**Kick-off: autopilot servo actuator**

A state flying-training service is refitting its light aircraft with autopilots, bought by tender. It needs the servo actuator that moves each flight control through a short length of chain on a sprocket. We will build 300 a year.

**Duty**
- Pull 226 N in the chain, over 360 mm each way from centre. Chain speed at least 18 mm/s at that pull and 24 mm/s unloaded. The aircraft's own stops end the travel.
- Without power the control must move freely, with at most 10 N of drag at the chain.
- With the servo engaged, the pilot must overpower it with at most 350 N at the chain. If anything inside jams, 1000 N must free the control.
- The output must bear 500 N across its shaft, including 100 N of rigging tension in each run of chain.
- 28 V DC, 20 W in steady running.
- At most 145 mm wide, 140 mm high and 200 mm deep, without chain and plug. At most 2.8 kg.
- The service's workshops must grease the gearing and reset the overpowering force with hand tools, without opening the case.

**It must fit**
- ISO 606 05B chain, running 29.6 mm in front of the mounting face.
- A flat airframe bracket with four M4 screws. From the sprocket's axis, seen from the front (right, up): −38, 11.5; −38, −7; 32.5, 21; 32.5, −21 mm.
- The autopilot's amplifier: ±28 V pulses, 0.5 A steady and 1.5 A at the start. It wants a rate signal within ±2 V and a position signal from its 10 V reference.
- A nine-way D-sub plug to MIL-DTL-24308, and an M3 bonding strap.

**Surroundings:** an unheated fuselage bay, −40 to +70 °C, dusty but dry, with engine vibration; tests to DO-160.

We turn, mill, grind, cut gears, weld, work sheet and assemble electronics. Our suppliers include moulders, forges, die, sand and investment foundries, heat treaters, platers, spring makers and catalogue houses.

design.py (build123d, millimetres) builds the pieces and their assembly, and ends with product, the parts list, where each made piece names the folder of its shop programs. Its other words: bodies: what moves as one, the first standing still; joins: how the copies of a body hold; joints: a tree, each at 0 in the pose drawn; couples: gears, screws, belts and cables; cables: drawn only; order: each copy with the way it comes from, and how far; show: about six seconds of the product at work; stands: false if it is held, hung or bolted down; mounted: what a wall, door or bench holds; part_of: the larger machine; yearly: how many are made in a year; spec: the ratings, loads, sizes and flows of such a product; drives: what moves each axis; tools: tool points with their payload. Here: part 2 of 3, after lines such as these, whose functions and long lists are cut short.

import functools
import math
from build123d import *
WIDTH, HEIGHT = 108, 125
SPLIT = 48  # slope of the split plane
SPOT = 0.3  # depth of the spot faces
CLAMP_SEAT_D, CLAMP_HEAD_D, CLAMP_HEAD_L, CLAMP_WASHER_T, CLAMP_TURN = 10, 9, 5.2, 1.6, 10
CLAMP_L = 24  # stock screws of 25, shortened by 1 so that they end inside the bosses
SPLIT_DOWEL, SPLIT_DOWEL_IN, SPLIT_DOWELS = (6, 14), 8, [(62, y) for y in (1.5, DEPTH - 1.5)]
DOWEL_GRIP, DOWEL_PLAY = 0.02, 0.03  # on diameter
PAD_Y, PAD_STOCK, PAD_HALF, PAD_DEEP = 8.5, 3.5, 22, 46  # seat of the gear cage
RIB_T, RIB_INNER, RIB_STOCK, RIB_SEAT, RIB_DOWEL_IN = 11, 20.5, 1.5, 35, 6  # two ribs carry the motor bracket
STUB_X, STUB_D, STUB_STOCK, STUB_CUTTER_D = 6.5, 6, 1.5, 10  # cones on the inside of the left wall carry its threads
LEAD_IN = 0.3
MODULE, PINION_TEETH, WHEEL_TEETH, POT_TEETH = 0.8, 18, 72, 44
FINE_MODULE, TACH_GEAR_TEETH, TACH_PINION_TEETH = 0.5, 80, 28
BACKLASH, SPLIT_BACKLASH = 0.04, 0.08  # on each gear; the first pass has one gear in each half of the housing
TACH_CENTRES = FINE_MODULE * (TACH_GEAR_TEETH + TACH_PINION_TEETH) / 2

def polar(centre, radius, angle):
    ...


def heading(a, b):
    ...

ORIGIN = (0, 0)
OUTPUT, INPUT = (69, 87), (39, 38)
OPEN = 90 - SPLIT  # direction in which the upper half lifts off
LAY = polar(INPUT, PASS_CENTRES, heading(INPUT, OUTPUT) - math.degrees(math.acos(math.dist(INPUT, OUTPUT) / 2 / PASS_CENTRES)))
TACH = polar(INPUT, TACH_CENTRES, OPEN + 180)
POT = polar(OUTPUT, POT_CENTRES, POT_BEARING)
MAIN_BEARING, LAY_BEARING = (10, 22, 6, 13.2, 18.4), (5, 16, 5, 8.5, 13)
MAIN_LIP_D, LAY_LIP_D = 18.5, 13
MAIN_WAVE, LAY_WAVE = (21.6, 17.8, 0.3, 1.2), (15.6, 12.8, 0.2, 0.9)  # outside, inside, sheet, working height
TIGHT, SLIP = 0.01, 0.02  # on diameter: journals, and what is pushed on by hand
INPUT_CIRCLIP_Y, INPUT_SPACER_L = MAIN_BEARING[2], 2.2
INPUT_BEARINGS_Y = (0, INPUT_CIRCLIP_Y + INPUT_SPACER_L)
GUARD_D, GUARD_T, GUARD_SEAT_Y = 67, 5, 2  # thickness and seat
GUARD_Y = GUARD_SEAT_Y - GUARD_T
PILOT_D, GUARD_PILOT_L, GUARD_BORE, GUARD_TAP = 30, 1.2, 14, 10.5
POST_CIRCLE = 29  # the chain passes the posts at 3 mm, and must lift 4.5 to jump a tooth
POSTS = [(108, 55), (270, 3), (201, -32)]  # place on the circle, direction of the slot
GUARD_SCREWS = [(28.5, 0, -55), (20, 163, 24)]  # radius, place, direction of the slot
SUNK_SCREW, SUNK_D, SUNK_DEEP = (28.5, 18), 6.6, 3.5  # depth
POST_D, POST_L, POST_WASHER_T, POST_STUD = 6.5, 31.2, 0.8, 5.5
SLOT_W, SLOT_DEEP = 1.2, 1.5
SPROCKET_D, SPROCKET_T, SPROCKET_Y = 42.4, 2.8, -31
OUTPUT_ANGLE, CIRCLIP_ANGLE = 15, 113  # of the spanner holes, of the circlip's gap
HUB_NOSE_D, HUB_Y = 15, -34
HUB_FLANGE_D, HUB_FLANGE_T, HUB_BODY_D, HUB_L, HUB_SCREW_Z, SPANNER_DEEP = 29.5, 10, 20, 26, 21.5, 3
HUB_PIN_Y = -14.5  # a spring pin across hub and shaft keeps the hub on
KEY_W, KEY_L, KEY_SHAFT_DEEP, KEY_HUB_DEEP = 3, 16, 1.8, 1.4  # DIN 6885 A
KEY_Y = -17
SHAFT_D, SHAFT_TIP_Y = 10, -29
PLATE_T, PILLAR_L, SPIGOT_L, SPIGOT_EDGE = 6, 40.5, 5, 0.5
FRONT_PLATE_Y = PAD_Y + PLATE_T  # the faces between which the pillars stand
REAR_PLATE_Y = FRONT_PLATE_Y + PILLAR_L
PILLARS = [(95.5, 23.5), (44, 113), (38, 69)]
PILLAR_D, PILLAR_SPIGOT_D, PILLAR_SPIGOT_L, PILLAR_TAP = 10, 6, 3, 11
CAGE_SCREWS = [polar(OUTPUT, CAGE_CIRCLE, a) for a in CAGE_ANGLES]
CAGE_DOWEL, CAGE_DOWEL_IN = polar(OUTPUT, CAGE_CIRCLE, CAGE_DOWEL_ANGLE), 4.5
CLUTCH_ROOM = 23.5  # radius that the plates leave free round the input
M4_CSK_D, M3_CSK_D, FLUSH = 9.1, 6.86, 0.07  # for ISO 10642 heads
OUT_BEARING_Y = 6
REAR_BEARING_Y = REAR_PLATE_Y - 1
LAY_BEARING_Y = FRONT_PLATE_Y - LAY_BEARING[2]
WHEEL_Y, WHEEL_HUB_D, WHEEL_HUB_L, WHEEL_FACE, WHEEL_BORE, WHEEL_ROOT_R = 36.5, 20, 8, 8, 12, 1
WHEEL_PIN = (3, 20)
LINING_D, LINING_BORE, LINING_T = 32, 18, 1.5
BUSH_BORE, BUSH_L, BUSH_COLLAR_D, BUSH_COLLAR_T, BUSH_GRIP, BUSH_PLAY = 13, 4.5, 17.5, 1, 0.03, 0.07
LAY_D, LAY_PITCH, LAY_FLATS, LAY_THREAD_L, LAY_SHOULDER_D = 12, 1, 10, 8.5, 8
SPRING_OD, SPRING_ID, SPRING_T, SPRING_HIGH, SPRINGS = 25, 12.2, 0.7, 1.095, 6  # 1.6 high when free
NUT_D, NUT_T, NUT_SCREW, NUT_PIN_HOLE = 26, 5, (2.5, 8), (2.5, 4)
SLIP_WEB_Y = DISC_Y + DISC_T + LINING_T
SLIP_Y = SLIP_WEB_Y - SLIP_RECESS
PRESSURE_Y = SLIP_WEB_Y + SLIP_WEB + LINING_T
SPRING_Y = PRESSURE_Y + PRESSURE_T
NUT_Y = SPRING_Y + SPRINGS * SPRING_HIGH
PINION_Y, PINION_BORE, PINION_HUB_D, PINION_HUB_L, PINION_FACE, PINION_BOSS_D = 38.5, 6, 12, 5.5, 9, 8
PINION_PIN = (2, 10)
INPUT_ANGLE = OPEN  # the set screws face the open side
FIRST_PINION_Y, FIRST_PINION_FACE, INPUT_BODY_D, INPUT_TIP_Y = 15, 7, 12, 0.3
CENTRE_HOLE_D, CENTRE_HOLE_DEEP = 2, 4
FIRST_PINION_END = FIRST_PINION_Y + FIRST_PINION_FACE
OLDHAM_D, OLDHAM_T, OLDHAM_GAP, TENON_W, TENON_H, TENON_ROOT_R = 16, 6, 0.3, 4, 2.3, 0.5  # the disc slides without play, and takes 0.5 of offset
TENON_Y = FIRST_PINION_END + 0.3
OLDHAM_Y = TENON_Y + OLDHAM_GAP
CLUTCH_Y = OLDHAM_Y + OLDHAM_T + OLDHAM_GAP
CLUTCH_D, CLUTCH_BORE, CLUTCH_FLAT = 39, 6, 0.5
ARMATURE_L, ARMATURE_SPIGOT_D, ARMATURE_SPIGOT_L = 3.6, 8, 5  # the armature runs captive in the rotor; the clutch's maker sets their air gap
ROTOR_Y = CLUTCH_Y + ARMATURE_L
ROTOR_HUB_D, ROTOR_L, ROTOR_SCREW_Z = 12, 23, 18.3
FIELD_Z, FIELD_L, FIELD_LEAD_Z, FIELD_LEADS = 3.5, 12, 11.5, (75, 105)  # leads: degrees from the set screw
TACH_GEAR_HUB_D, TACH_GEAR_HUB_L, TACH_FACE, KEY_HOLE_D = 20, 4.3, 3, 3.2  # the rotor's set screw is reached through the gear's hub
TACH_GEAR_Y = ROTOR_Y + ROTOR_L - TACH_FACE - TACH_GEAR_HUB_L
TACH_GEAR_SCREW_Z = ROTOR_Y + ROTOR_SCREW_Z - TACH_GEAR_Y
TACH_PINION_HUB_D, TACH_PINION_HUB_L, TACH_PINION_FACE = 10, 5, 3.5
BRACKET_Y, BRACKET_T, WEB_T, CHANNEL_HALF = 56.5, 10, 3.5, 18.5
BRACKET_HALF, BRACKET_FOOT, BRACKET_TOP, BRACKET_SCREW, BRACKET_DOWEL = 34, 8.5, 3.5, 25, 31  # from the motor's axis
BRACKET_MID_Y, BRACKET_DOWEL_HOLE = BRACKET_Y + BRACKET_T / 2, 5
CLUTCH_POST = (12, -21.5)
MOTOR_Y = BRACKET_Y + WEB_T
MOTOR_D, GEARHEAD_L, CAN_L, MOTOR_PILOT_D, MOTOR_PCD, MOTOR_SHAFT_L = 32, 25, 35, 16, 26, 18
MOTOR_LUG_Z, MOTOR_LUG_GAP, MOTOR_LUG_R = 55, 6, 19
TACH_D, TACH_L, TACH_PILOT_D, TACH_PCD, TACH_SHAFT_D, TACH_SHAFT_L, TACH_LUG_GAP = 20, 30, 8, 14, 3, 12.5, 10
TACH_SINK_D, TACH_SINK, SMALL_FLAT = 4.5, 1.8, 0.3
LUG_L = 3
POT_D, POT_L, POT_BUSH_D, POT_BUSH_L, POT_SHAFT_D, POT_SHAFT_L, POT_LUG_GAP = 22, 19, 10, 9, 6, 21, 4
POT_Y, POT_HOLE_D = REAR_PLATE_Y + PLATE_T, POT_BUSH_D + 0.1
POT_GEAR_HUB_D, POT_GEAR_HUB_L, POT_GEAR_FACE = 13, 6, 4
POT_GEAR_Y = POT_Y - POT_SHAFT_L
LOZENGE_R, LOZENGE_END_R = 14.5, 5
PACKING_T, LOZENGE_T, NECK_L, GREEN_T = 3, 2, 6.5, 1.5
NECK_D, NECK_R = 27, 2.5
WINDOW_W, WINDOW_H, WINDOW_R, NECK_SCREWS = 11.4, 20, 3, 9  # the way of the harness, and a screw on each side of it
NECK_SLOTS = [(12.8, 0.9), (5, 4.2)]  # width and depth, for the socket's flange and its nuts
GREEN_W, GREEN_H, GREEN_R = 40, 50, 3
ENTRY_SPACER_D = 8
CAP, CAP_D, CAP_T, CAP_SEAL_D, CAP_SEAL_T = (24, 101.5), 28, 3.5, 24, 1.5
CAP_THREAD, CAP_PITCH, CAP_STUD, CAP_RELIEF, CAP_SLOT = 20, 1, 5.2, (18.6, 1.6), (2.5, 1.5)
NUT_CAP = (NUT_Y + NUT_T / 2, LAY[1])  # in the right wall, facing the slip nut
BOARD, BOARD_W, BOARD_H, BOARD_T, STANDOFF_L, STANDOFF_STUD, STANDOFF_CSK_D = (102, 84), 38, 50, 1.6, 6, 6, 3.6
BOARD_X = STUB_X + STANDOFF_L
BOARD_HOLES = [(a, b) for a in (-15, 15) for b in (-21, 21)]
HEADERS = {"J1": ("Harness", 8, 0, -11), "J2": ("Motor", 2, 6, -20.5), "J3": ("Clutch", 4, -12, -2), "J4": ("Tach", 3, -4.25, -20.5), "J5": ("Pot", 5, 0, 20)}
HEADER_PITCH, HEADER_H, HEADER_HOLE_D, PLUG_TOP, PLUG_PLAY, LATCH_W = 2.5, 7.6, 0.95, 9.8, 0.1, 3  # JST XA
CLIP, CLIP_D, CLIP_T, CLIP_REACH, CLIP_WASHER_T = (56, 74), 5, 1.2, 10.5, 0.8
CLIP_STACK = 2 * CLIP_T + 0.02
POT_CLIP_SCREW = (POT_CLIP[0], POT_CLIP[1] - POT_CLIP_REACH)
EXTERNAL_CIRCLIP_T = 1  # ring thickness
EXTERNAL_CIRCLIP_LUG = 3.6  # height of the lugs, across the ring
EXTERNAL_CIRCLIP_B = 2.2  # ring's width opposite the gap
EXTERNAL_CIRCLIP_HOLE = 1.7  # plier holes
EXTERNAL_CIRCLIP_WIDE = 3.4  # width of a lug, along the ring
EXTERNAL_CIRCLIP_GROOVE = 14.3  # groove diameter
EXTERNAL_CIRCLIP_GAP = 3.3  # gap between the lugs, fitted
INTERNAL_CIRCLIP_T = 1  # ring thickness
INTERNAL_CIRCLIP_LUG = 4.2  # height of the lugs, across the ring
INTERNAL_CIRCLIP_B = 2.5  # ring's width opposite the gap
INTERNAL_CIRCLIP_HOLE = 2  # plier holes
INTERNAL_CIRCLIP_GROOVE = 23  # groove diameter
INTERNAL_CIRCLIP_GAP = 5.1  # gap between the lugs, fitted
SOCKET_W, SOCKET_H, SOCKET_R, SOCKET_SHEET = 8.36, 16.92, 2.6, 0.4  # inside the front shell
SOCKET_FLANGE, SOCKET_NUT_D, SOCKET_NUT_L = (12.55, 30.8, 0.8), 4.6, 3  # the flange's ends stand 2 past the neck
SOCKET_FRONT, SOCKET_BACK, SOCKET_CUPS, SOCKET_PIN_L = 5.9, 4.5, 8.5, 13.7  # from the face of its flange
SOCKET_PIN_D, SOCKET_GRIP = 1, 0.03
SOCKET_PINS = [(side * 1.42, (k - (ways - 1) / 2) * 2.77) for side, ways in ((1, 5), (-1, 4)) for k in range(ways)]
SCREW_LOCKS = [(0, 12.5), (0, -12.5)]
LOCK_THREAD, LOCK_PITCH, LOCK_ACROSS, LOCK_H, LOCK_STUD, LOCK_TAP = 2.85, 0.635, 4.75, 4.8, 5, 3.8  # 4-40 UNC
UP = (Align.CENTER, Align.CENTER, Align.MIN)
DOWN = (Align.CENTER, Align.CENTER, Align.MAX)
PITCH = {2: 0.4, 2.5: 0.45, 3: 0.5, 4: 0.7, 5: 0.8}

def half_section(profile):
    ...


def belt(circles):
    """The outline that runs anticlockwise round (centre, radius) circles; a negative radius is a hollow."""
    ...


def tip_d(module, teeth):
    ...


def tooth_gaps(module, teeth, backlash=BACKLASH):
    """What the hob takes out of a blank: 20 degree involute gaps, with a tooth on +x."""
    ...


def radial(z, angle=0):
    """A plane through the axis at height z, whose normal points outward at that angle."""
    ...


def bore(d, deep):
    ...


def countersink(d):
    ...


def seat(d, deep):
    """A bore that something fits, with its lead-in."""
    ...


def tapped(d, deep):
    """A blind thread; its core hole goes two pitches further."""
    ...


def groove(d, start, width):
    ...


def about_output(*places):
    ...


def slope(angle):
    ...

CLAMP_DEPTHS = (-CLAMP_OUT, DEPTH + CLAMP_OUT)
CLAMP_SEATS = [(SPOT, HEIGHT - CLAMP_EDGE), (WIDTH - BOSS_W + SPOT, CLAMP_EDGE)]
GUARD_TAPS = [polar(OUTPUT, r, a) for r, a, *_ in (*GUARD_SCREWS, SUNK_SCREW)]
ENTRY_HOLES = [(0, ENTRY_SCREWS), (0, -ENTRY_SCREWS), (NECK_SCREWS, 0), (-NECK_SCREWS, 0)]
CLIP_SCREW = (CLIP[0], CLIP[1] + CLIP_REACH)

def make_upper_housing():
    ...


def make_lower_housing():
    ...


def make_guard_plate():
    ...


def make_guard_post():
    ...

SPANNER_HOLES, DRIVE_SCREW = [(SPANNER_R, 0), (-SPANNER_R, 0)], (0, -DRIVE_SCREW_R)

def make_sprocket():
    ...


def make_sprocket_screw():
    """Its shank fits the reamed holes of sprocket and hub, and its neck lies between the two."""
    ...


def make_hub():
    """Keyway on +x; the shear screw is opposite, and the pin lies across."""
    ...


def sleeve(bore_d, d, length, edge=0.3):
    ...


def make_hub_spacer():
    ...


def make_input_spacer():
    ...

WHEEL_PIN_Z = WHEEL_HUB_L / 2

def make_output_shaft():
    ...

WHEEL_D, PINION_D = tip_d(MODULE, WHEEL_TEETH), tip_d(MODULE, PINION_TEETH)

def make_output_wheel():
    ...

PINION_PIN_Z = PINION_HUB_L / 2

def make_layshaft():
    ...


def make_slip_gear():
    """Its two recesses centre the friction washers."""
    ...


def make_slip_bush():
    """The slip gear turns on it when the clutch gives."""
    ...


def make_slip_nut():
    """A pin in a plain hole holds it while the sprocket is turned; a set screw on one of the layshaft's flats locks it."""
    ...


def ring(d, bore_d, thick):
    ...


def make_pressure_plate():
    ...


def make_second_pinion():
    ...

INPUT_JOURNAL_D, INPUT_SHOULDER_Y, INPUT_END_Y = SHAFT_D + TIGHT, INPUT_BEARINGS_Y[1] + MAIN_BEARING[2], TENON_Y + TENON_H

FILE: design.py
PINION_SHAFT = [(0, INPUT_TIP_Y), (INPUT_JOURNAL_D, INPUT_TIP_Y, 0.3), (INPUT_JOURNAL_D, INPUT_SHOULDER_Y), (INPUT_BODY_D, INPUT_SHOULDER_Y, 0.2), (INPUT_BODY_D, FIRST_PINION_Y),
                (PINION_D, FIRST_PINION_Y, 0.3), (PINION_D, FIRST_PINION_END, 0.3), (INPUT_BODY_D, FIRST_PINION_END), (INPUT_BODY_D, INPUT_END_Y, 0.3), (0, INPUT_END_Y)]


def make_pinion_shaft():
    with BuildPart() as shaft:
        revolve(half_section(PINION_SHAFT))
        extrude(Pos(0, 0, FIRST_PINION_Y) * tooth_gaps(MODULE, PINION_TEETH, SPLIT_BACKLASH), FIRST_PINION_FACE, dir=(0, 0, 1), mode=Mode.SUBTRACT)
        with Locations((0, 0, INPUT_TIP_Y)):
            Cylinder(CENTRE_HOLE_D / 2, CENTRE_HOLE_DEEP, align=UP, mode=Mode.SUBTRACT)
        with BuildSketch(Plane.XZ):  # leaves the tenon for the Oldham disc
            with Locations((0, TENON_Y)), GridLocations(TENON_W + INPUT_BODY_D, 0, 2, 1):
                RectangleRounded(INPUT_BODY_D, 2 * TENON_H, TENON_ROOT_R, align=(Align.CENTER, Align.MIN))
        extrude(amount=INPUT_BODY_D, both=True, mode=Mode.SUBTRACT)
    return shaft.part


def hubbed(bore_d, hub_d, hub_l, d, face):
    return [(bore_d, 0, 0.3), (hub_d, 0, 0.3), (hub_d, hub_l), (d, hub_l, 0.2), (d, hub_l + face, 0.2), (bore_d, hub_l + face, 0.3)]


TACH_GEAR = hubbed(ROTOR_HUB_D, TACH_GEAR_HUB_D, TACH_GEAR_HUB_L, tip_d(FINE_MODULE, TACH_GEAR_TEETH), TACH_FACE)
TACH_PINION = hubbed(TACH_SHAFT_D, TACH_PINION_HUB_D, TACH_PINION_HUB_L, tip_d(FINE_MODULE, TACH_PINION_TEETH), TACH_PINION_FACE)
POT_GEAR = hubbed(POT_SHAFT_D, POT_GEAR_HUB_D, POT_GEAR_HUB_L, tip_d(MODULE, POT_TEETH), POT_GEAR_FACE)


def make_tach_gear():
    """Its own set screw is on +x; the hole for the rotor's is opposite."""
    with BuildPart() as gear:
        revolve(half_section(TACH_GEAR))
        extrude(Pos(0, 0, TACH_GEAR_HUB_L) * tooth_gaps(FINE_MODULE, TACH_GEAR_TEETH), TACH_FACE, dir=(0, 0, 1), mode=Mode.SUBTRACT)
        for angle, d in ((0, 2.5), (180, KEY_HOLE_D)):
            with Locations(radial(TACH_GEAR_SCREW_Z, angle)):
                Cylinder(d / 2, TACH_GEAR_HUB_D, align=UP, mode=Mode.SUBTRACT)
    return gear.part


def make_tach_pinion():
    with BuildPart() as pinion:
        revolve(half_section(TACH_PINION))
        extrude(Pos(0, 0, TACH_PINION_HUB_L) * tooth_gaps(FINE_MODULE, TACH_PINION_TEETH), TACH_PINION_FACE, dir=(0, 0, 1), mode=Mode.SUBTRACT)
        with Locations(radial(TACH_PINION_HUB_L / 2)):
            Cylinder(2.5 / 2, TACH_PINION_HUB_D, align=UP, mode=Mode.SUBTRACT)
    return pinion.part


def make_pot_gear():
    with BuildPart() as gear:
        revolve(half_section(POT_GEAR))
        extrude(Pos(0, 0, POT_GEAR_HUB_L) * tooth_gaps(MODULE, POT_TEETH), POT_GEAR_FACE, dir=(0, 0, 1), mode=Mode.SUBTRACT)
        with Locations(radial(POT_GEAR_HUB_L / 2)):
            Cylinder(3 / 2, POT_GEAR_HUB_D, align=UP, mode=Mode.SUBTRACT)
    return gear.part


# ======================================================================== gear cage and motor bracket
# Drawn as seen from the output face, about the output or the motor.

PLATE_PILLARS, PLATE_SCREWS = about_output(*PILLARS), about_output(*CAGE_SCREWS)
PLATE_LAY, PLATE_POT, PLATE_INPUT, PLATE_DOWEL, PLATE_CLIP = about_output(LAY, POT, INPUT, CAGE_DOWEL, POT_CLIP_SCREW)
LOBE_R = 6
PLATE_WAIST = [(PLATE_PILLARS[2], LOBE_R), (PLATE_INPUT, -CLUTCH_ROOM), (PLATE_LAY, 2 * LOBE_R), (PLATE_PILLARS[0], LOBE_R)]
MAIN_POCKET = FRONT_PLATE_Y - OUT_BEARING_Y + MAIN_WAVE[3]
REAR_MAIN_POCKET = REAR_BEARING_Y + MAIN_BEARING[2] - REAR_PLATE_Y
REAR_LAY_POCKET = REAR_BEARING_Y + LAY_BEARING[2] + LAY_WAVE[3] - REAR_PLATE_Y


def front_plate_outline():
    return belt([*PLATE_WAIST, (PLATE_SCREWS[0], 5), (ORIGIN, 17.5), (PLATE_SCREWS[1], 5), (PLATE_PILLARS[1], LOBE_R)])


def rear_plate_outline():
    return belt([*PLATE_WAIST, (ORIGIN, 15), (PLATE_PILLARS[1], LOBE_R), (PLATE_POT, 10)])


def plate_blank(outline):
    with BuildSketch(mode=Mode.PRIVATE) as blank:
        add(outline)
        Circle(MAIN_LIP_D / 2, mode=Mode.SUBTRACT)
    return blank.sketch


def make_front_plate():
    """Its spigot centres the cage in the housing and carries the front output bearing."""
    with BuildPart() as plate:
        extrude(plate_blank(front_plate_outline()), PLATE_T, dir=(0, 0, 1))
        revolve(half_section([(MAIN_LIP_D, PLATE_T), (PILOT_D - SLIP, PLATE_T), (PILOT_D - SLIP, PLATE_T + SPIGOT_L, SPIGOT_EDGE), (MAIN_LIP_D, PLATE_T + SPIGOT_L)]))
        with Locations(PLATE_LAY):
            Hole(LAY_LIP_D / 2)
        with Locations(*PLATE_SCREWS):
            Hole(4 / 2)
        with Locations((*PLATE_DOWEL, PLATE_T)):
            bore(3 - DOWEL_GRIP, CAGE_DOWEL_IN)
            bore(2.8, PLATE_T)  # the step keeps the dowel out of the gears
        with Locations(*((*p, PLATE_T) for p in PLATE_PILLARS)):
            countersink(M4_CSK_D)
        for places, d, deep in (([ORIGIN], MAIN_BEARING[1], MAIN_POCKET), ([PLATE_LAY], LAY_BEARING[1], LAY_BEARING[2]), (PLATE_PILLARS, PILLAR_SPIGOT_D, PLATE_T)):
            with Locations(*(Location((*p, 0), (180, 0, 0)) for p in places)):
                seat(d, deep)
    return plate.part


def make_rear_plate():
    with BuildPart() as plate:
        extrude(plate_blank(rear_plate_outline()), PLATE_T, dir=(0, 0, 1))
        with Locations(PLATE_LAY):
            Hole(LAY_LIP_D / 2)
        with Locations(PLATE_CLIP):
            Hole(4 / 2)
        with Locations(*(Location((*p, 0), (180, 0, 0)) for p in PLATE_PILLARS)):
            countersink(M4_CSK_D)
        for places, d, deep in (([ORIGIN], MAIN_BEARING[1], REAR_MAIN_POCKET), ([PLATE_LAY], LAY_BEARING[1], REAR_LAY_POCKET),
                                (PLATE_PILLARS, PILLAR_SPIGOT_D, PLATE_T), ([PLATE_POT], POT_HOLE_D, PLATE_T)):
            with Locations(*((*p, PLATE_T) for p in places)):
                seat(d, deep)
    return plate.part


PILLAR_END = PILLAR_L + PILLAR_SPIGOT_L
PILLAR = [(0, -PILLAR_SPIGOT_L), (PILLAR_SPIGOT_D - SLIP, -PILLAR_SPIGOT_L, 0.3), (PILLAR_SPIGOT_D - SLIP, 0), (PILLAR_D, 0), (PILLAR_D, PILLAR_L),
          (PILLAR_SPIGOT_D - SLIP, PILLAR_L), (PILLAR_SPIGOT_D - SLIP, PILLAR_END, 0.3), (0, PILLAR_END)]


def make_pillar():
    with BuildPart() as pillar:
        revolve(half_section(PILLAR))
        with Locations((0, 0, PILLAR_END), Location((0, 0, -PILLAR_SPIGOT_L), (180, 0, 0))):
            tapped(4, PILLAR_TAP)
    return pillar.part


BRACKET_TACH = (0, -TACH_CENTRES)
MOTOR_SCREWS = [polar(ORIGIN, MOTOR_PCD / 2, 45 + 90 * k) for k in range(4)]
TACH_SCREWS = [(side * TACH_PCD / 2, -TACH_CENTRES) for side in (1, -1)]


def bracket_outline():
    with BuildSketch(mode=Mode.PRIVATE) as outline:
        add(belt([(ORIGIN, MOTOR_D / 2 + 2), ((-CLUTCH_POST[0], CLUTCH_POST[1]), 4), (BRACKET_TACH, TACH_D / 2 + 1), (CLUTCH_POST, 4)]))
        with Locations((0, (BRACKET_TOP - BRACKET_FOOT) / 2)):
            Rectangle(2 * BRACKET_HALF, BRACKET_TOP + BRACKET_FOOT)
        fillet([v for v in outline.vertices() if abs(v.X) < CHANNEL_HALF and min(abs(v.Y - BRACKET_TOP), abs(v.Y + BRACKET_FOOT)) < 0.01], 3.2)
    return outline.sketch


def make_motor_bracket():
    """A web for motor and tachogenerator between two shoulders, which stand on the ribs."""
    with BuildPart() as bracket:
        extrude(bracket_outline(), BRACKET_T, dir=(0, 0, -1))
        with Locations((0, 0, -WEB_T)):
            Box(2 * CHANNEL_HALF, HEIGHT, BRACKET_T, align=DOWN, mode=Mode.SUBTRACT)
        for place, d in ((ORIGIN, MOTOR_PILOT_D), (BRACKET_TACH, TACH_PILOT_D)):
            with Locations(Location((*place, -WEB_T), (180, 0, 0))):
                seat(d, WEB_T)
        with Locations(*MOTOR_SCREWS):
            bore(3.4, WEB_T)
            countersink(M3_CSK_D)
        with Locations(*TACH_SCREWS):
            bore(2.4, WEB_T)
            bore(TACH_SINK_D, TACH_SINK)
        with Locations(CLUTCH_POST):
            bore(3, WEB_T)
        for across, d, deep in ((BRACKET_SCREW, 4.5, BRACKET_TOP + BRACKET_FOOT), (BRACKET_DOWEL, 3 + DOWEL_PLAY, BRACKET_DOWEL_HOLE)):
            with Locations(*(Location((side * across, -BRACKET_FOOT, -BRACKET_T / 2), (90, 0, 0)) for side in (1, -1))):
                bore(d, deep)
    return bracket.part


# ======================================================================== side walls

def lozenge_plate(thick):
    with BuildPart() as plate:
        with BuildSketch():
            add(belt([(ORIGIN, LOZENGE_R), (ENTRY_HOLES[0], LOZENGE_END_R), (ORIGIN, LOZENGE_R), (ENTRY_HOLES[1], LOZENGE_END_R)]))
            RectangleRounded(WINDOW_W, WINDOW_H, WINDOW_R, mode=Mode.SUBTRACT)
        extrude(amount=thick, dir=(0, 0, 1))
        with Locations(*ENTRY_HOLES):
            Hole(3.4 / 2)
    return plate.part


def make_entry_packing():
    return lozenge_plate(PACKING_T)


def make_socket_flange():
    return lozenge_plate(LOZENGE_T)


def d_shape(grown):
    """The inside of the socket's front shell, grown all round; its long side is on +x."""
    x, long = SOCKET_W / 2 - SOCKET_R, SOCKET_H / 2 - SOCKET_R
    short = long - 2 * x * slope(10)
    return belt([(centre, SOCKET_R + grown) for centre in ((x, -long), (x, long), (-x, short), (-x, -short))])


def make_green_plate():
    """The socket's panel. The plug meets the socket outside it, and is screwed to the two screw locks."""
    with BuildPart() as plate:
        with BuildSketch():
            RectangleRounded(GREEN_W, GREEN_H, GREEN_R)
            add(d_shape(2 * SOCKET_SHEET), mode=Mode.SUBTRACT)
        extrude(amount=GREEN_T)
        with Locations(*ENTRY_HOLES[1:]):
            Hole(3.4 / 2)
        with Locations(*SCREW_LOCKS):
            Hole(3.1 / 2)
    return plate.part


NECK = [(0, 0), (NECK_D, 0, 0.2), (NECK_D, NECK_L), (0, NECK_L)]


def make_entry_neck():
    """It covers the back of the socket."""
    with BuildPart() as neck:
        revolve(half_section(NECK))
        fillet(neck.edges().filter_by(GeomType.CIRCLE).sort_by(Axis.Z)[-1], NECK_R)
        with BuildSketch():
            RectangleRounded(WINDOW_W, WINDOW_H, WINDOW_R)
        extrude(amount=NECK_L, mode=Mode.SUBTRACT)
        for width, deep in NECK_SLOTS:
            with Locations((0, 0, NECK_L)):
                Box(width, 2 * NECK_D, deep, align=DOWN, mode=Mode.SUBTRACT)
        with Locations(*ENTRY_HOLES[2:]):
            Hole(3.4 / 2)
    return neck.part


ENTRY_SPACER = sleeve(3.4, ENTRY_SPACER_D, NECK_L, 0.2)


def make_entry_spacer():
    with BuildPart() as spacer:
        revolve(half_section(ENTRY_SPACER))
    return spacer.part


INSPECTION_CAP = [(0, -CAP_STUD), (CAP_THREAD, -CAP_STUD, 0.7), (CAP_THREAD, 0), (CAP_D, 0, 0.2), (CAP_D, CAP_T, 0.5), (0, CAP_T)]


def make_inspection_cap():
    """Through the left one's hole a bent grease nozzle reaches the output wheel's teeth; through the right one's the slip clutch is oiled and reset."""
    with BuildPart() as cap:
        revolve(half_section(INSPECTION_CAP))
        groove(CAP_RELIEF[0], -CAP_RELIEF[1], CAP_RELIEF[1])
        with BuildSketch(Plane.XY.offset(CAP_T)):
            SlotOverall(CAP_THREAD, CAP_SLOT[0], rotation=90)
        extrude(amount=-CAP_SLOT[1], mode=Mode.SUBTRACT)
    return cap.part


def header_pins(ways):
    return [(k - (ways - 1) / 2) * HEADER_PITCH for k in range(ways)]


def make_terminal_board():
    with BuildPart() as board:
        with BuildSketch():
            Rectangle(BOARD_W, BOARD_H)
            with Locations(*BOARD_HOLES):
                Circle(3.2 / 2, mode=Mode.SUBTRACT)
            with Locations(*((a + p, b) for _, ways, a, b in HEADERS.values() for p in header_pins(ways))):
                Circle(HEADER_HOLE_D / 2, mode=Mode.SUBTRACT)
        extrude(amount=BOARD_T)
    return board.part


# ======================================================================== bought units

def revolved(profile):
    with BuildPart() as piece:
        revolve(half_section(profile))
    return piece.part


def shaft_room(d):
    """The corners of the hollow in which a unit's shaft and its collar turn."""
    return [(0, -7), (d + 3, -7), (d + 3, -5), (d + 0.1, -5)]


def make_gearhead():
    with BuildPart() as head:
        revolve(half_section([(CLUTCH_BORE + 0.1, 2), (MOTOR_PILOT_D - SLIP, 2, 0.3), (MOTOR_PILOT_D - SLIP, 0), (MOTOR_D, 0, 0.4), (MOTOR_D, -GEARHEAD_L, 0.4),
                              (0, -GEARHEAD_L), *shaft_room(CLUTCH_BORE)]))
        groove(MOTOR_D - 0.8, -8, 0.5)
        with Locations(*MOTOR_SCREWS):
            bore(3, 6)
    return head.part


def make_motor():
    end = -GEARHEAD_L - CAN_L
    with BuildPart() as motor:
        revolve(half_section([(0, -GEARHEAD_L), (MOTOR_D - 1, -GEARHEAD_L), (MOTOR_D - 1, end, 1), (10, end), (10, end - 2, 0.5), (0, end - 2)]))
        with Locations(*((side * MOTOR_LUG_GAP / 2, 0, -MOTOR_LUG_Z) for side in (1, -1))):
            Box(0.5, MOTOR_LUG_R, 2.8, align=(Align.CENTER, Align.MIN, Align.CENTER))  # brush terminals
    return motor.part


def flatted_shaft(d, length, flat, flat_from=3):
    with BuildPart() as shaft:
        revolve(half_section([(0, -6.95), (d + 2.5, -6.95), (d + 2.5, -5.05), (d, -5.05), (d, length, 0.3), (0, length)]))
        with Locations((d - flat, 0, flat_from)):
            Box(d, d, length, align=UP, mode=Mode.SUBTRACT)
    return shaft.part


def make_motor_shaft():
    return flatted_shaft(CLUTCH_BORE - TIGHT, MOTOR_SHAFT_L, CLUTCH_FLAT)


def make_oldham_disc():
    """The pinion shaft's slot runs along y, the clutch's along x."""
    with BuildPart() as disc:
        revolve(half_section([(0, 0), (OLDHAM_D, 0, 0.3), (OLDHAM_D, OLDHAM_T, 0.3), (0, OLDHAM_T)]))
        for face in (Plane.XZ, Plane(origin=(0, 0, OLDHAM_T), x_dir=(0, 1, 0), z_dir=(-1, 0, 0))):
            with BuildSketch(face):
                Rectangle(TENON_W, 2 * TENON_H)
                Trapezoid(TENON_W + 2 * LEAD_IN, LEAD_IN, 45, align=(Align.CENTER, Align.MIN))
            extrude(amount=OLDHAM_D, both=True, mode=Mode.SUBTRACT)
    return disc.part


def make_clutch_armature():
    spigot, end = ARMATURE_SPIGOT_D - 0.03, ARMATURE_L + ARMATURE_SPIGOT_L
    with BuildPart() as armature:
        revolve(half_section([(0, -TENON_H), (OLDHAM_D, -TENON_H, 0.3), (OLDHAM_D, 0), (33, 0), (33, 1.2), (27, 1.2), (27, 1.6), (CLUTCH_D, 1.6), (CLUTCH_D, ARMATURE_L),
                              (20, ARMATURE_L), (20, ARMATURE_L - 1), (spigot, ARMATURE_L - 1), (spigot, end - 1), (spigot + 1, end - 1), (spigot + 1, end), (0, end)]))
        with GridLocations(0, TENON_W + OLDHAM_D, 1, 2):
            Box(OLDHAM_D, OLDHAM_D, TENON_H, align=DOWN, mode=Mode.SUBTRACT)
    return armature.part


def make_clutch_rotor():
    """The floor of its bore stands on the end of the motor's shaft."""
    hub, floor, pocket = ROTOR_HUB_D - SLIP, MOTOR_Y - MOTOR_SHAFT_L - ROTOR_Y, ARMATURE_SPIGOT_L + 0.3
    with BuildPart() as rotor:
        revolve(half_section([(ARMATURE_SPIGOT_D, 0), (CLUTCH_D, 0), (CLUTCH_D, 8), (36, 8), (36, 3), (hub + 2, 3), (hub + 2, FIELD_Z), (hub, FIELD_Z),
                              (hub, ROTOR_L, 0.3), (CLUTCH_BORE, ROTOR_L, 0.3), (CLUTCH_BORE, floor), (0, floor), (0, pocket), (ARMATURE_SPIGOT_D + 1.2, pocket),
                              (ARMATURE_SPIGOT_D + 1.2, pocket - 1.4), (ARMATURE_SPIGOT_D, pocket - 1.4)]))
        with Locations(radial(ROTOR_SCREW_Z)):
            Cylinder(3 / 2, ROTOR_HUB_D, align=UP, mode=Mode.SUBTRACT)
    return rotor.part


def make_clutch_field():
    """The coil in its cup rides on the rotor's hub; its forked arm rests against the post. +x as on the rotor."""
    end, reach = FIELD_Z + FIELD_L, math.hypot(*CLUTCH_POST)
    with BuildPart() as field:
        revolve(half_section([(ROTOR_HUB_D + 0.05, FIELD_Z + 0.05), (35.4, FIELD_Z + 0.05), (35.4, 8.5), (CLUTCH_D, 8.5), (CLUTCH_D, end, 0.3), (ROTOR_HUB_D + 0.05, end)]))
        with BuildSketch(Plane.XY.offset(end - 1.5).rotated((0, 0, 90 - heading(ORIGIN, CLUTCH_POST)))):
            with Locations((reach - 4, 0)):
                RectangleRounded(14, 8, 1)
            with Locations((reach + 1.5, 0)):
                SlotOverall(8, 3.6, mode=Mode.SUBTRACT)
        extrude(amount=1)
        with Locations(*(radial(FIELD_LEAD_Z, -a).offset(CLUTCH_D / 2 - 1) for a in FIELD_LEADS)):
            Cylinder(1.6, 2, align=UP)
            Cylinder(0.7, 1 + LUG_L, align=UP)  # coil terminals
    return field.part


def make_tachogenerator():
    with BuildPart() as tach:
        revolve(half_section([(TACH_SHAFT_D + 0.1, 1.5), (TACH_PILOT_D - SLIP, 1.5, 0.3), (TACH_PILOT_D - SLIP, 0), (TACH_D, 0, 0.3), (TACH_D, -TACH_L, 1), (0, -TACH_L), *shaft_room(TACH_SHAFT_D)]))
        with GridLocations(TACH_PCD, 0, 2, 1):
            bore(2, 4.5)
        with Locations((0, 0, -TACH_L)), GridLocations(TACH_LUG_GAP, 0, 2, 1):
            Box(0.5, 2, LUG_L, align=DOWN)
    return tach.part


def make_tach_shaft():
    return flatted_shaft(TACH_SHAFT_D - TIGHT, TACH_SHAFT_L, SMALL_FLAT)


def make_potentiometer():
    with BuildPart() as pot:
        revolve(half_section([(POT_SHAFT_D + 0.1, POT_BUSH_L), (POT_BUSH_D, POT_BUSH_L, 0.4), (POT_BUSH_D, 0), (POT_D, 0, 0.5), (POT_D, -POT_L, 0.8), (0, -POT_L), *shaft_room(POT_SHAFT_D)]))
        with Locations((0, 0, -POT_L)), GridLocations(0, POT_LUG_GAP, 1, 3):
            Box(2, 0.5, LUG_L, align=DOWN)
    return pot.part


def make_pot_shaft():
    return flatted_shaft(POT_SHAFT_D - TIGHT, POT_SHAFT_L, CLUTCH_FLAT, POT_SHAFT_L - POT_GEAR_HUB_L - POT_GEAR_FACE)


def socket_block():
    """The insulator's room: the rear shell is crimped over it."""
    with BuildPart(mode=Mode.PRIVATE) as block:
        with BuildSketch(Plane.XY.offset(SOCKET_SHEET - SOCKET_BACK)):
            add(d_shape(2 * SOCKET_SHEET))
        extrude(amount=SOCKET_BACK - SOCKET_SHEET - SOCKET_FLANGE[2], dir=(0, 0, 1))
    return block.part


def make_socket_shell():
    """With a clinch nut behind each hole of its flange."""
    *size, thick = SOCKET_FLANGE
    with BuildPart() as shell:
        with BuildSketch():
            RectangleRounded(*size, 1)
        extrude(amount=-thick)
        for grown, length in ((SOCKET_SHEET, SOCKET_FRONT), (3 * SOCKET_SHEET, -SOCKET_BACK)):
            extrude(d_shape(grown), length, dir=(0, 0, 1))
        extrude(d_shape(0), SOCKET_FRONT, both=True, mode=Mode.SUBTRACT)
        add(socket_block(), mode=Mode.SUBTRACT)
        with Locations(*SCREW_LOCKS):
            Cylinder(SOCKET_NUT_D / 2, thick + SOCKET_NUT_L, align=DOWN)
            bore(LOCK_THREAD, thick + SOCKET_NUT_L)
    return shell.part


def make_socket_insert():
    with BuildPart() as insert:
        add(socket_block())
        with Locations(*SOCKET_PINS):
            Hole((SOCKET_PIN_D - SOCKET_GRIP) / 2)
    return insert.part


def make_socket_pins():
    with BuildPart() as pins:
        with Locations(*((*p, -SOCKET_CUPS) for p in SOCKET_PINS)):
            Cylinder(SOCKET_PIN_D / 2, SOCKET_PIN_L, align=UP)
    return pins.part


def make_screw_lock():
    with BuildPart() as lock:
        with BuildSketch():
            RegularPolygon(LOCK_ACROSS / 2, 6, major_radius=False)
        extrude(amount=LOCK_H)
        revolve(half_section([*shank(LOCK_THREAD, LOCK_STUD), (LOCK_THREAD, 0), (0, 0)]))
        with Locations((0, 0, LOCK_H)):
            bore(LOCK_THREAD, LOCK_TAP)
    return lock.part


def header_cavity(ways, play=0):
    with BuildSketch(Plane.XY.offset(2), mode=Mode.PRIVATE) as cavity:
        with Locations((0, -0.7)):
            Rectangle((ways - 1) * HEADER_PITCH + 3.4 - play, 3.6 - play)
        with Locations((header_pins(ways)[0], -2.5)):
            Rectangle(1.2 - play, 1.4)  # key
    return cavity.sketch


def make_header(ways):
    with BuildPart() as header:
        with Locations((0, -0.7)):
            Box((ways - 1) * HEADER_PITCH + 5, 5, HEADER_H, align=UP)
        extrude(header_cavity(ways), HEADER_H, mode=Mode.SUBTRACT)
        with BuildSketch(Plane.YZ):  # ramp for the plug's latch
            Polygon((1.8, 3.2), (2.4, 3.2), (2.4, 3.6), (1.8, 5.2), align=None)
        extrude(amount=LATCH_W / 2, both=True)
        with Locations(*((p, 0, -3.4) for p in header_pins(ways))):
            Box(0.64, 0.64, 9.8, align=UP)
    return header.part


def make_plug(ways):
    with BuildPart() as plug:
        extrude(header_cavity(ways, PLUG_PLAY), PLUG_TOP - 2)
        with Locations((0, -0.7, PLUG_TOP)):
            Box((ways - 1) * HEADER_PITCH + 4.8, 3.5, 1, align=DOWN)  # finger grip
        with BuildSketch(Plane.YZ):  # latch: hook, arm, thumb piece and root
            Polygon((2.5, 1.7), (3.2, 1.7), (3.2, 11.5), (2.5, 11.5), (2.5, PLUG_TOP), (1, PLUG_TOP), (1, 9), (2.5, 9), (2.5, 3.15), (1.9, 3.15), align=None)
        extrude(amount=LATCH_W / 2, both=True)
        with Locations(*((p, 0) for p in header_pins(ways))):
            Box(0.64, 0.64, HEADER_H, align=UP, mode=Mode.SUBTRACT)
    return plug.part


# ======================================================================== standard parts

def ball_row(size, play, mode):
    *_, wide, land, rim = size
    with Locations((0, 0, wide / 2)):
        Torus((land + rim) / 4, (rim - land) / 4 + 0.3 + play, mode=mode)


def make_inner_ring(size):
    d, _, wide, land, _ = size
    with BuildPart() as inner:
        revolve(half_section([(d, 0, 0.3), (land, 0, 0.2), (land, wide, 0.2), (d, wide, 0.3)]))
        ball_row(size, 0.04, Mode.SUBTRACT)
    return inner.part


def make_outer_ring(size):
    _, d, wide, land, rim = size
    shield = [(land + 0.2, 0.4), (rim - 0.8, 0.4), (rim - 0.6, 0.6), (rim, 0.6), (rim, 0, 0.15), (d, 0, 0.3)]
    behind = [(rim, 0.8), (land + 0.2, 0.8)]
    other_side = lambda corners: [(across, wide - z, *edge) for across, z, *edge in reversed(corners)]
    with BuildPart() as outer:
        revolve(half_section([*shield, *other_side(shield), *other_side(behind), *behind]))
        ball_row(size, 0, Mode.ADD)
    return outer.part


def make_wave_washer(size):
    d, bore_d, sheet, high = size
    wave = (high - sheet) / 2
    rim = lambda r: Edge.make_spline([(*polar(ORIGIN, r, a), wave + wave * math.cos(math.radians(3 * a))) for a in range(0, 360, 10)], periodic=True)
    with BuildPart() as washer:
        extrude(Face.make_surface_from_curves(rim(bore_d / 2), rim(d / 2)), amount=sheet, dir=(0, 0, 1))
    return washer.part


def make_disc_spring():
    return revolved([(SPRING_OD, 0), (SPRING_OD, SPRING_T), (SPRING_ID, SPRING_HIGH), (SPRING_ID, SPRING_HIGH - SPRING_T)])


def shank(d, length):
    return [(0, -length), (d, -length, 0.12 * d)]


def hexagon_socket(across, deep, top):
    with BuildSketch(Plane.XY.offset(top), mode=Mode.PRIVATE) as socket:
        RegularPolygon(across / 2, 6, major_radius=False)
    extrude(socket.sketch, -deep, mode=Mode.SUBTRACT)


def make_cap_screw(d, length):
    head, key = {3: (5.5, 2.5), 4: (7, 3)}[d]
    with BuildPart() as screw:
        revolve(half_section([*shank(d, length), (d, 0), (head, 0), (head, d, 0.1 * d), (0, d)]))
        hexagon_socket(key, 0.55 * d, d)
    return screw.part


def make_countersunk_screw(d, length):
    with BuildPart() as screw:
        revolve(half_section([*shank(d, length), (d, -0.62 * d), (2.24 * d, 0), (0, 0)]))
        hexagon_socket({3: 2, 4: 2.5}[d], 0.44 * d, 0)
    return screw.part


def make_pan_screw(d, length):
    head, high = {2: (4, 1.6), 3: (5.6, 2.4), 4: (8, 3.1)}[d]
    with BuildPart() as screw:
        revolve(half_section([*shank(d, length), (d, 0), (head, 0), (head, high), (0, high)]))
        fillet(screw.edges().group_by(Axis.Z)[-1], 0.55 * high)
        with Locations((0, 0, high), Location((0, 0, high), (0, 0, 90))):
            Box(0.55 * head, 0.2 * d, 0.6 * high, align=DOWN, mode=Mode.SUBTRACT)
    return screw.part


def make_button_screw():
    with BuildPart() as screw:
        revolve(half_section([*shank(3, 10), (3, 0), (5.7, 0), (5.7, 1.65), (0, 1.65)]))
        fillet(screw.edges().group_by(Axis.Z)[-1], 1.3)
        hexagon_socket(2, 1.04, 1.65)
    return screw.part


def make_set_screw(d, length):
    with BuildPart() as screw:
        revolve(half_section([*shank(d, length), (d, 0), (0, 0)]))
        hexagon_socket(d / 2, 0.39 * length, 0)
    return screw.part


def make_guard_screw():
    with BuildPart() as screw:
        revolve(half_section([*shank(3, 10), (3, -1.65), (6.3, 0), (0, 0)]))
        Box(7, 0.9, 0.85, align=DOWN, mode=Mode.SUBTRACT)
    return screw.part


def make_clamp_screw():
    """Fillister head, drilled for lock wire."""
    with BuildPart() as screw:
        revolve(half_section([*shank(5, CLAMP_L), (5, 0), (CLAMP_HEAD_D, 0, 0.2), (CLAMP_HEAD_D, CLAMP_HEAD_L), (0, CLAMP_HEAD_L)]))
        fillet(screw.edges().group_by(Axis.Z)[-1], 1)
        with Locations((0, 0, CLAMP_HEAD_L)):
            Box(SLOT_W, 2 * CLAMP_HEAD_D, 1.8, align=DOWN, mode=Mode.SUBTRACT)
        with Locations(radial(2.4)):
            Hole(1.3 / 2)
    return screw.part


def make_nut(d, across, thick):
    with BuildPart() as nut:
        with BuildSketch():
            RegularPolygon(across / 2, 6, major_radius=False)
        extrude(amount=thick)
        edge = min(0.07 * across, 0.2 * thick)
        revolve(half_section([(d, 0), (1.16 * across, 0, edge), (1.16 * across, thick, edge), (d, thick)]), mode=Mode.INTERSECT)
    return nut.part


def make_standoff():
    across, undercut = 5.5, 1.5 * PITCH[3]
    with BuildPart() as standoff:
        Cylinder(0.59 * across, STANDOFF_L, align=UP)
        chamfer(standoff.edges().filter_by(GeomType.CIRCLE), 0.08 * across)
        with BuildSketch():
            RegularPolygon(across / 2, 6, major_radius=False, rotation=30)
        extrude(amount=STANDOFF_L, mode=Mode.INTERSECT)
        with Locations((0, 0, STANDOFF_L)):
            bore(3, 4.5)
        Cylinder(3 / 2 - 0.65 * PITCH[3], undercut, align=DOWN)
        with Locations((0, 0, -undercut)):
            Cylinder(3 / 2, STANDOFF_STUD - undercut, align=DOWN)
        chamfer(standoff.edges().group_by(Axis.Z)[0], 0.6 * PITCH[3])
    return standoff.part


def make_dowel(d, length):
    return revolved([(0, 0), (d, 0, 0.1 * d), (d, length, 0.1 * d), (0, length)])


def make_spring_pin(d, length):
    with BuildPart() as pin:
        revolve(half_section([(0.6 * d, -length / 2), (d, -length / 2, 0.1 * d), (d, length / 2, 0.1 * d), (0.6 * d, length / 2)]))
        with Locations((0, -d / 2)):
            Box(0.12 * d, d, length, mode=Mode.SUBTRACT)
    return pin.part

def make_key():
    with BuildPart() as key:
        with BuildSketch():
            SlotOverall(KEY_L, KEY_W)
        extrude(amount=KEY_W)
        chamfer(key.edges().group_by(Axis.Z)[0] + key.edges().group_by(Axis.Z)[-1], 0.2)
    return key.part


def make_external_circlip_ring():
    inner = EXTERNAL_CIRCLIP_GROOVE / 2  # it sits on the groove's floor
    across = EXTERNAL_CIRCLIP_GAP / 2 + EXTERNAL_CIRCLIP_WIDE / 2  # from the middle to a plier hole
    with BuildPart() as ring:
        with BuildSketch() as flat:
            with Locations((0, 0.2 * EXTERNAL_CIRCLIP_B)):
                Circle(inner + 0.8 * EXTERNAL_CIRCLIP_B)  # off centre: the ring thins towards its lugs
            with Locations((-across, -0.6 * inner), (across, -0.6 * inner)):
                Rectangle(EXTERNAL_CIRCLIP_WIDE, inner + EXTERNAL_CIRCLIP_LUG, align=(Align.CENTER, Align.MAX))
            Circle(inner + EXTERNAL_CIRCLIP_LUG, mode=Mode.INTERSECT)
            Circle(inner, mode=Mode.SUBTRACT)
            Rectangle(EXTERNAL_CIRCLIP_GAP, inner + 2 * EXTERNAL_CIRCLIP_LUG, align=(Align.CENTER, Align.MAX), mode=Mode.SUBTRACT)
            fillet(flat.vertices(), 0.15 * EXTERNAL_CIRCLIP_B)
            down = math.sqrt((inner + EXTERNAL_CIRCLIP_LUG - EXTERNAL_CIRCLIP_HOLE) ** 2 - across**2)
            with Locations((-across, -down), (across, -down)):
                Circle(EXTERNAL_CIRCLIP_HOLE / 2, mode=Mode.SUBTRACT)  # for the pliers
        extrude(amount=EXTERNAL_CIRCLIP_T)
    return ring.part


def make_internal_circlip_ring():
    outer = INTERNAL_CIRCLIP_GROOVE / 2  # it presses on the groove's floor
    reach, across = outer - INTERNAL_CIRCLIP_LUG + INTERNAL_CIRCLIP_HOLE, INTERNAL_CIRCLIP_GAP / 2 + INTERNAL_CIRCLIP_HOLE  # a plier hole from the middle of the ring, and of the gap
    turn = math.asin(across / reach)
    with BuildPart() as ring:
        with BuildSketch() as flat:
            Circle(outer + INTERNAL_CIRCLIP_B)
            with Locations((0, -0.2 * INTERNAL_CIRCLIP_B)):
                Circle(outer - 0.8 * INTERNAL_CIRCLIP_B, mode=Mode.SUBTRACT)  # off centre: the ring thins towards its lugs
            with Locations(Location((0, 0, 0), (0, 0, math.degrees(turn)))):
                with Locations((-INTERNAL_CIRCLIP_GAP / 4, -outer)):
                    Rectangle(2 * INTERNAL_CIRCLIP_HOLE + INTERNAL_CIRCLIP_GAP / 2, 2 * INTERNAL_CIRCLIP_LUG)
            mirror(about=Plane.YZ)
            Circle(outer, mode=Mode.INTERSECT)
            Rectangle(INTERNAL_CIRCLIP_GAP, 2 * outer, align=(Align.CENTER, Align.MAX), mode=Mode.SUBTRACT)
            fillet(flat.vertices(), 0.2 * INTERNAL_CIRCLIP_B)
            with Locations(*[(side * across, -reach * math.cos(turn)) for side in (-1, 1)]):
                Circle(INTERNAL_CIRCLIP_HOLE / 2, mode=Mode.SUBTRACT)  # for the pliers
        extrude(amount=INTERNAL_CIRCLIP_T)
    return ring.part


def make_clip(d, reach):
    """The wires run along y above x = 0; the screw is on +x."""
    r, bend, end = (d + CLIP_T) / 2, 1 + CLIP_T / 2, reach + 5
    loop, upper = r + CLIP_T / 2, CLIP_STACK - CLIP_T / 2
    fall = math.degrees(math.asin((loop - upper - bend) / (r + bend)))
    knee = (r + bend) * math.cos(math.radians(fall))
    with BuildPart() as clip:
        with BuildLine(Plane.XZ) as path:
            Line((end, CLIP_T / 2), (0, CLIP_T / 2))
            CenterArc((0, loop), r, -90, -270 - fall)
            CenterArc((knee, upper + bend), bend, 180 - fall, 90 + fall)
            Line((knee, upper), (end, upper))
        with BuildSketch(Plane(origin=(end, 0, CLIP_T / 2), x_dir=(0, 1, 0), z_dir=(-1, 0, 0))):
            Rectangle(10, CLIP_T)
        sweep(path=path.line)
        with Locations((reach, 0)):
            Hole(2.2)
        fillet(clip.edges().filter_by(Axis.Z).group_by(Axis.X)[-1], 4)
    return clip.part


# ======================================================================== placing

def facing(at, y, angle=0):
    """z toward the viewer at (x, z) and that depth, turned anticlockwise as the viewer sees it."""
    return Pos(at[0], y, at[1]) * Rot(90, 0, 0) * Rot(0, 0, angle)


def rearward(at, y, angle=0):
    return facing(at, y, angle) * Rot(180, 0, 0)


def outward(at, y, angle, radius):
    """z points away from a shaft, x along it."""
    return facing(at, y, angle) * radial(0).offset(radius).location


def leftward(at, x):
    return Plane(origin=(x, *at), x_dir=(0, -1, 0), z_dir=(-1, 0, 0)).location


def inward(at, x):
    return Plane(origin=(x, *at), x_dir=(0, 1, 0), z_dir=(1, 0, 0)).location


def meshed(driver, teeth, angle, at, own_teeth, near):
    """The angle, close to near, at which the gear at that place meshes with the driver."""
    line, pitch = heading(driver, at), 360 / own_teeth
    exact = line + 180 - (0.5 - (line - angle) * teeth / 360) * pitch
    return exact + round((near - exact) / pitch) * pitch


KEY_ANGLE = OUTPUT_ANGLE + 90
LAY_ANGLE = meshed(OUTPUT, WHEEL_TEETH, KEY_ANGLE, LAY, PINION_TEETH, OPEN)
SLIP_ANGLE = meshed(INPUT, PINION_TEETH, INPUT_ANGLE, LAY, WHEEL_TEETH, OPEN)
POT_ANGLE = meshed(OUTPUT, WHEEL_TEETH, KEY_ANGLE, POT, POT_TEETH, 180)
TACH_ANGLE = meshed(INPUT, TACH_GEAR_TEETH, INPUT_ANGLE, TACH, TACH_PINION_TEETH, OPEN + 90)
UPPER = Pos(WIDTH / 2, 0, HEIGHT / 2) * Rot(0, SPLIT, 0)
LOWER = UPPER * Rot(0, 180, 0)
BRACKET = facing(INPUT, BRACKET_Y, -SPLIT)
ON_BOARD = {name: inward(BOARD, BOARD_X + BOARD_T) * Pos(a, b) for name, (*_, a, b) in HEADERS.items()}
LOZENGE_X, NECK_X, GREEN_X = -PACKING_T, -PACKING_T - LOZENGE_T, -PACKING_T - LOZENGE_T - NECK_L

if __name__ == "__main__":
    main_inner, main_outer = make_inner_ring(MAIN_BEARING), make_outer_ring(MAIN_BEARING)
    lay_inner, lay_outer = make_inner_ring(LAY_BEARING), make_outer_ring(LAY_BEARING)
    main_bearings = [rearward(INPUT, INPUT_BEARINGS_Y[0]), rearward(OUTPUT, OUT_BEARING_Y), rearward(OUTPUT, REAR_BEARING_Y), rearward(INPUT, INPUT_BEARINGS_Y[1])]
    lay_bearings = [rearward(LAY, LAY_BEARING_Y), rearward(LAY, REAR_BEARING_Y)]
    clamps = [leftward((y, z), x) for x, z in CLAMP_SEATS for y in CLAMP_DEPTHS]
    posts = [facing(polar(OUTPUT, POST_CIRCLE, a), GUARD_Y - POST_WASHER_T, slot) for a, slot in POSTS]
    shoulders = lambda across, y: [BRACKET * Location((side * across, y, -BRACKET_T / 2), (-90, 0, 0)) for side in (1, -1)]
    springs = [rearward(LAY, SPRING_Y + k * SPRING_HIGH) if k % 2 == 0 else facing(LAY, SPRING_Y + (k + 1) * SPRING_HIGH) for k in range(SPRINGS)]
    post, pillar, lining, spring = make_guard_post(), make_pillar(), ring(LINING_D, LINING_BORE, LINING_T), make_disc_spring()
    clamp_screw, clamp_washer, post_washer, guard_screw = make_clamp_screw(), ring(9, 5.3, CLAMP_WASHER_T), ring(8, 4.3, POST_WASHER_T), make_guard_screw()
    cage_screw, motor_screw, bracket_screw = make_countersunk_screw(4, 12), make_countersunk_screw(3, 8), make_cap_screw(4, 20)
    tach_screw, board_screw, set_screw = make_pan_screw(2, 5), make_pan_screw(3, 5), make_set_screw(3, 4)
    split_dowel, small_dowel, standoff, screw_lock = make_dowel(*SPLIT_DOWEL), make_dowel(3, 10), make_standoff(), make_screw_lock()
    tach_set_screw, entry_screw, clip_screw, clip_washer = make_set_screw(2.5, 4), make_pan_screw(3, 20), make_pan_screw(4, 8), ring(9, 4.3, CLIP_WASHER_T)
    cap, cap_seal, main_wave, cross_pin = make_inspection_cap(), ring(CAP_SEAL_D, CAP_THREAD + 0.2, CAP_SEAL_T), make_wave_washer(MAIN_WAVE), make_spring_pin(*WHEEL_PIN)
    caps = [leftward(CAP, SPOT), inward(NUT_CAP, WIDTH - SPOT)]
    clip_screws = [inward(CLIP_SCREW, STUB_X + CLIP_STACK), rearward(POT_CLIP_SCREW, POT_Y + CLIP_STACK)]
    headers, plugs = ({name: ON_BOARD[name] * make(ways) for name, (_, ways, *_) in HEADERS.items()} for make in (make_header, make_plug))

    assembly = Compound(children=[
        LOWER * make_lower_housing(),  # Lower housing-1
        UPPER * make_upper_housing(),  # Upper housing-1
        *[UPPER * Pos(u, y, -SPLIT_DOWEL_IN) * split_dowel for u, y in SPLIT_DOWELS],  # Split dowel
        *[p * clamp_washer for p in clamps],  # Clamp washer
        *[p * Pos(0, 0, CLAMP_WASHER_T) * Rot(0, 0, CLAMP_TURN) * clamp_screw for p in clamps],  # Clamp screw
        facing(OUTPUT, GUARD_SEAT_Y) * make_guard_plate(),  # Guard plate-1
        *[facing(p, GUARD_Y + 0.1, slot) * guard_screw for p, (*_, slot) in zip(GUARD_TAPS, GUARD_SCREWS)],  # Guard screw
        facing(GUARD_TAPS[2], GUARD_Y + SUNK_DEEP) * make_pan_screw(3, 6),  # Sunk screw-1
        *[p * Pos(0, 0, -POST_WASHER_T) * post_washer for p in posts],  # Post washer
        *[p * post for p in posts[:2]],  # Guard post
        posts[2] * post,  # Bright guard post-1
        facing(OUTPUT, SPROCKET_Y + SPROCKET_T, OUTPUT_ANGLE) * make_sprocket(),  # Sprocket-1
        facing(OUTPUT, SPROCKET_Y, OUTPUT_ANGLE) * Pos(DRIVE_SCREW) * make_sprocket_screw(),  # Sprocket screw-1
        facing(OUTPUT, SPROCKET_Y - 0.05, CIRCLIP_ANGLE + 90) * make_external_circlip_ring(),  # Circlip-1
        rearward(OUTPUT, HUB_Y, KEY_ANGLE) * make_hub(),  # Hub-1
        outward(OUTPUT, KEY_Y, KEY_ANGLE, SHAFT_D / 2 - KEY_SHAFT_DEEP) * make_key(),  # Key-1
        outward(OUTPUT, HUB_Y + HUB_SCREW_Z, KEY_ANGLE, SHAFT_D / 2 - KEY_SHAFT_DEEP + KEY_W + 4) * make_set_screw(4, 4),  # Hub set screw-1
        outward(OUTPUT, HUB_PIN_Y, KEY_ANGLE - 90, 0) * cross_pin,  # Hub pin-1
        rearward(OUTPUT, HUB_Y + HUB_L) * make_hub_spacer(),  # Hub spacer-1
        rearward(OUTPUT, 0, KEY_ANGLE) * make_output_shaft(),  # Output shaft-1
        rearward(OUTPUT, WHEEL_Y, KEY_ANGLE) * make_output_wheel(),  # Output wheel-1
        outward(OUTPUT, WHEEL_Y + WHEEL_PIN_Z, KEY_ANGLE, 0) * cross_pin,  # Wheel pin-1
        *[p * main_inner for p in main_bearings],  # Bearing inner ring
        *[p * main_outer for p in main_bearings],  # Bearing outer ring
        facing(OUTPUT, OUT_BEARING_Y) * main_wave,  # Output wave washer-1
        rearward(LAY, 0, LAY_ANGLE) * make_layshaft(),  # Layshaft-1
        *[rearward(LAY, y - LINING_T) * lining for y in (SLIP_WEB_Y, PRESSURE_Y)],  # Friction washer
        rearward(LAY, SLIP_Y, SLIP_ANGLE) * make_slip_gear(),  # Slip gear-1
        rearward(LAY, SLIP_WEB_Y - BUSH_COLLAR_T) * make_slip_bush(),  # Slip bush-1
        rearward(LAY, PRESSURE_Y, LAY_ANGLE) * make_pressure_plate(),  # Pressure plate-1
        *[p * spring for p in springs],  # Disc spring
        rearward(LAY, NUT_Y, LAY_ANGLE) * make_slip_nut(),  # Slip nut-1
        outward(LAY, NUT_Y + NUT_T / 2, LAY_ANGLE, LAY_FLATS / 2 + NUT_SCREW[1]) * make_set_screw(*NUT_SCREW),  # Slip set screw-1
        rearward(LAY, PINION_Y, LAY_ANGLE) * make_second_pinion(),  # Second pinion-1
        outward(LAY, PINION_Y + PINION_PIN_Z, LAY_ANGLE, 0) * make_spring_pin(*PINION_PIN),  # Pinion pin-1
        *[p * lay_inner for p in lay_bearings],  # Lay bearing inner ring
        *[p * lay_outer for p in lay_bearings],  # Lay bearing outer ring
        rearward(LAY, REAR_BEARING_Y + LAY_BEARING[2]) * make_wave_washer(LAY_WAVE),  # Lay wave washer-1
        facing(OUTPUT, FRONT_PLATE_Y) * make_front_plate(),  # Front plate-1
        facing(OUTPUT, POT_Y) * make_rear_plate(),  # Rear plate-1
        *[rearward(p, FRONT_PLATE_Y) * pillar for p in PILLARS],  # Pillar
        *[place(p, y) * cage_screw for place, y in ((facing, PAD_Y + FLUSH), (rearward, POT_Y - FLUSH)) for p in PILLARS],  # Pillar screw
        *[facing(p, GUARD_SEAT_Y + FLUSH) * cage_screw for p in CAGE_SCREWS],  # Cage screw
        facing(CAGE_DOWEL, PAD_Y + CAGE_DOWEL_IN) * small_dowel,  # Cage dowel-1
        facing(POT, POT_Y) * make_potentiometer(),  # Potentiometer-1
        facing(POT, POT_Y, POT_ANGLE) * make_pot_shaft(),  # Pot shaft-1
        facing(POT, REAR_PLATE_Y) * make_nut(POT_BUSH_D, 12, 2),  # Pot nut-1
        rearward(POT, POT_GEAR_Y, POT_ANGLE) * make_pot_gear(),  # Pot gear-1
        outward(POT, POT_GEAR_Y + POT_GEAR_HUB_L / 2, POT_ANGLE, POT_SHAFT_D / 2 - CLUTCH_FLAT + 4) * set_screw,  # Set screw-1
        rearward(INPUT, 0, INPUT_ANGLE) * make_pinion_shaft(),  # Pinion shaft-1
        rearward(INPUT, INPUT_CIRCLIP_Y) * make_input_spacer(),  # Input spacer-1
        rearward(INPUT, INPUT_CIRCLIP_Y, 90) * make_internal_circlip_ring(),  # Input circlip-1
        rearward(INPUT, INPUT_CIRCLIP_Y + INTERNAL_CIRCLIP_T) * main_wave,  # Input wave washer-1
        rearward(INPUT, OLDHAM_Y, INPUT_ANGLE) * make_oldham_disc(),  # Oldham disc-1
        rearward(INPUT, CLUTCH_Y, INPUT_ANGLE) * make_clutch_armature(),  # Clutch armature-1
        rearward(INPUT, ROTOR_Y, INPUT_ANGLE) * make_clutch_rotor(),  # Clutch rotor-1
        rearward(INPUT, ROTOR_Y, INPUT_ANGLE) * make_clutch_field(),  # Clutch field-1
        outward(INPUT, ROTOR_Y + ROTOR_SCREW_Z, INPUT_ANGLE, CLUTCH_BORE / 2 - CLUTCH_FLAT + 4) * set_screw,  # Set screw-2
        rearward(INPUT, TACH_GEAR_Y, INPUT_ANGLE + 180) * make_tach_gear(),  # Tach gear-1
        BRACKET * make_motor_bracket(),  # Motor bracket-1
        BRACKET * Pos(*CLUTCH_POST, 16 / 2 - WEB_T) * make_spring_pin(3, 16),  # Clutch post-1
        *[p * bracket_screw for p in shoulders(BRACKET_SCREW, BRACKET_TOP)],  # Bracket screw
        *[p * small_dowel for p in shoulders(BRACKET_DOWEL, -BRACKET_FOOT - RIB_DOWEL_IN)],  # Bracket dowel
        facing(INPUT, MOTOR_Y, -SPLIT) * make_gearhead(),  # Gearhead-1
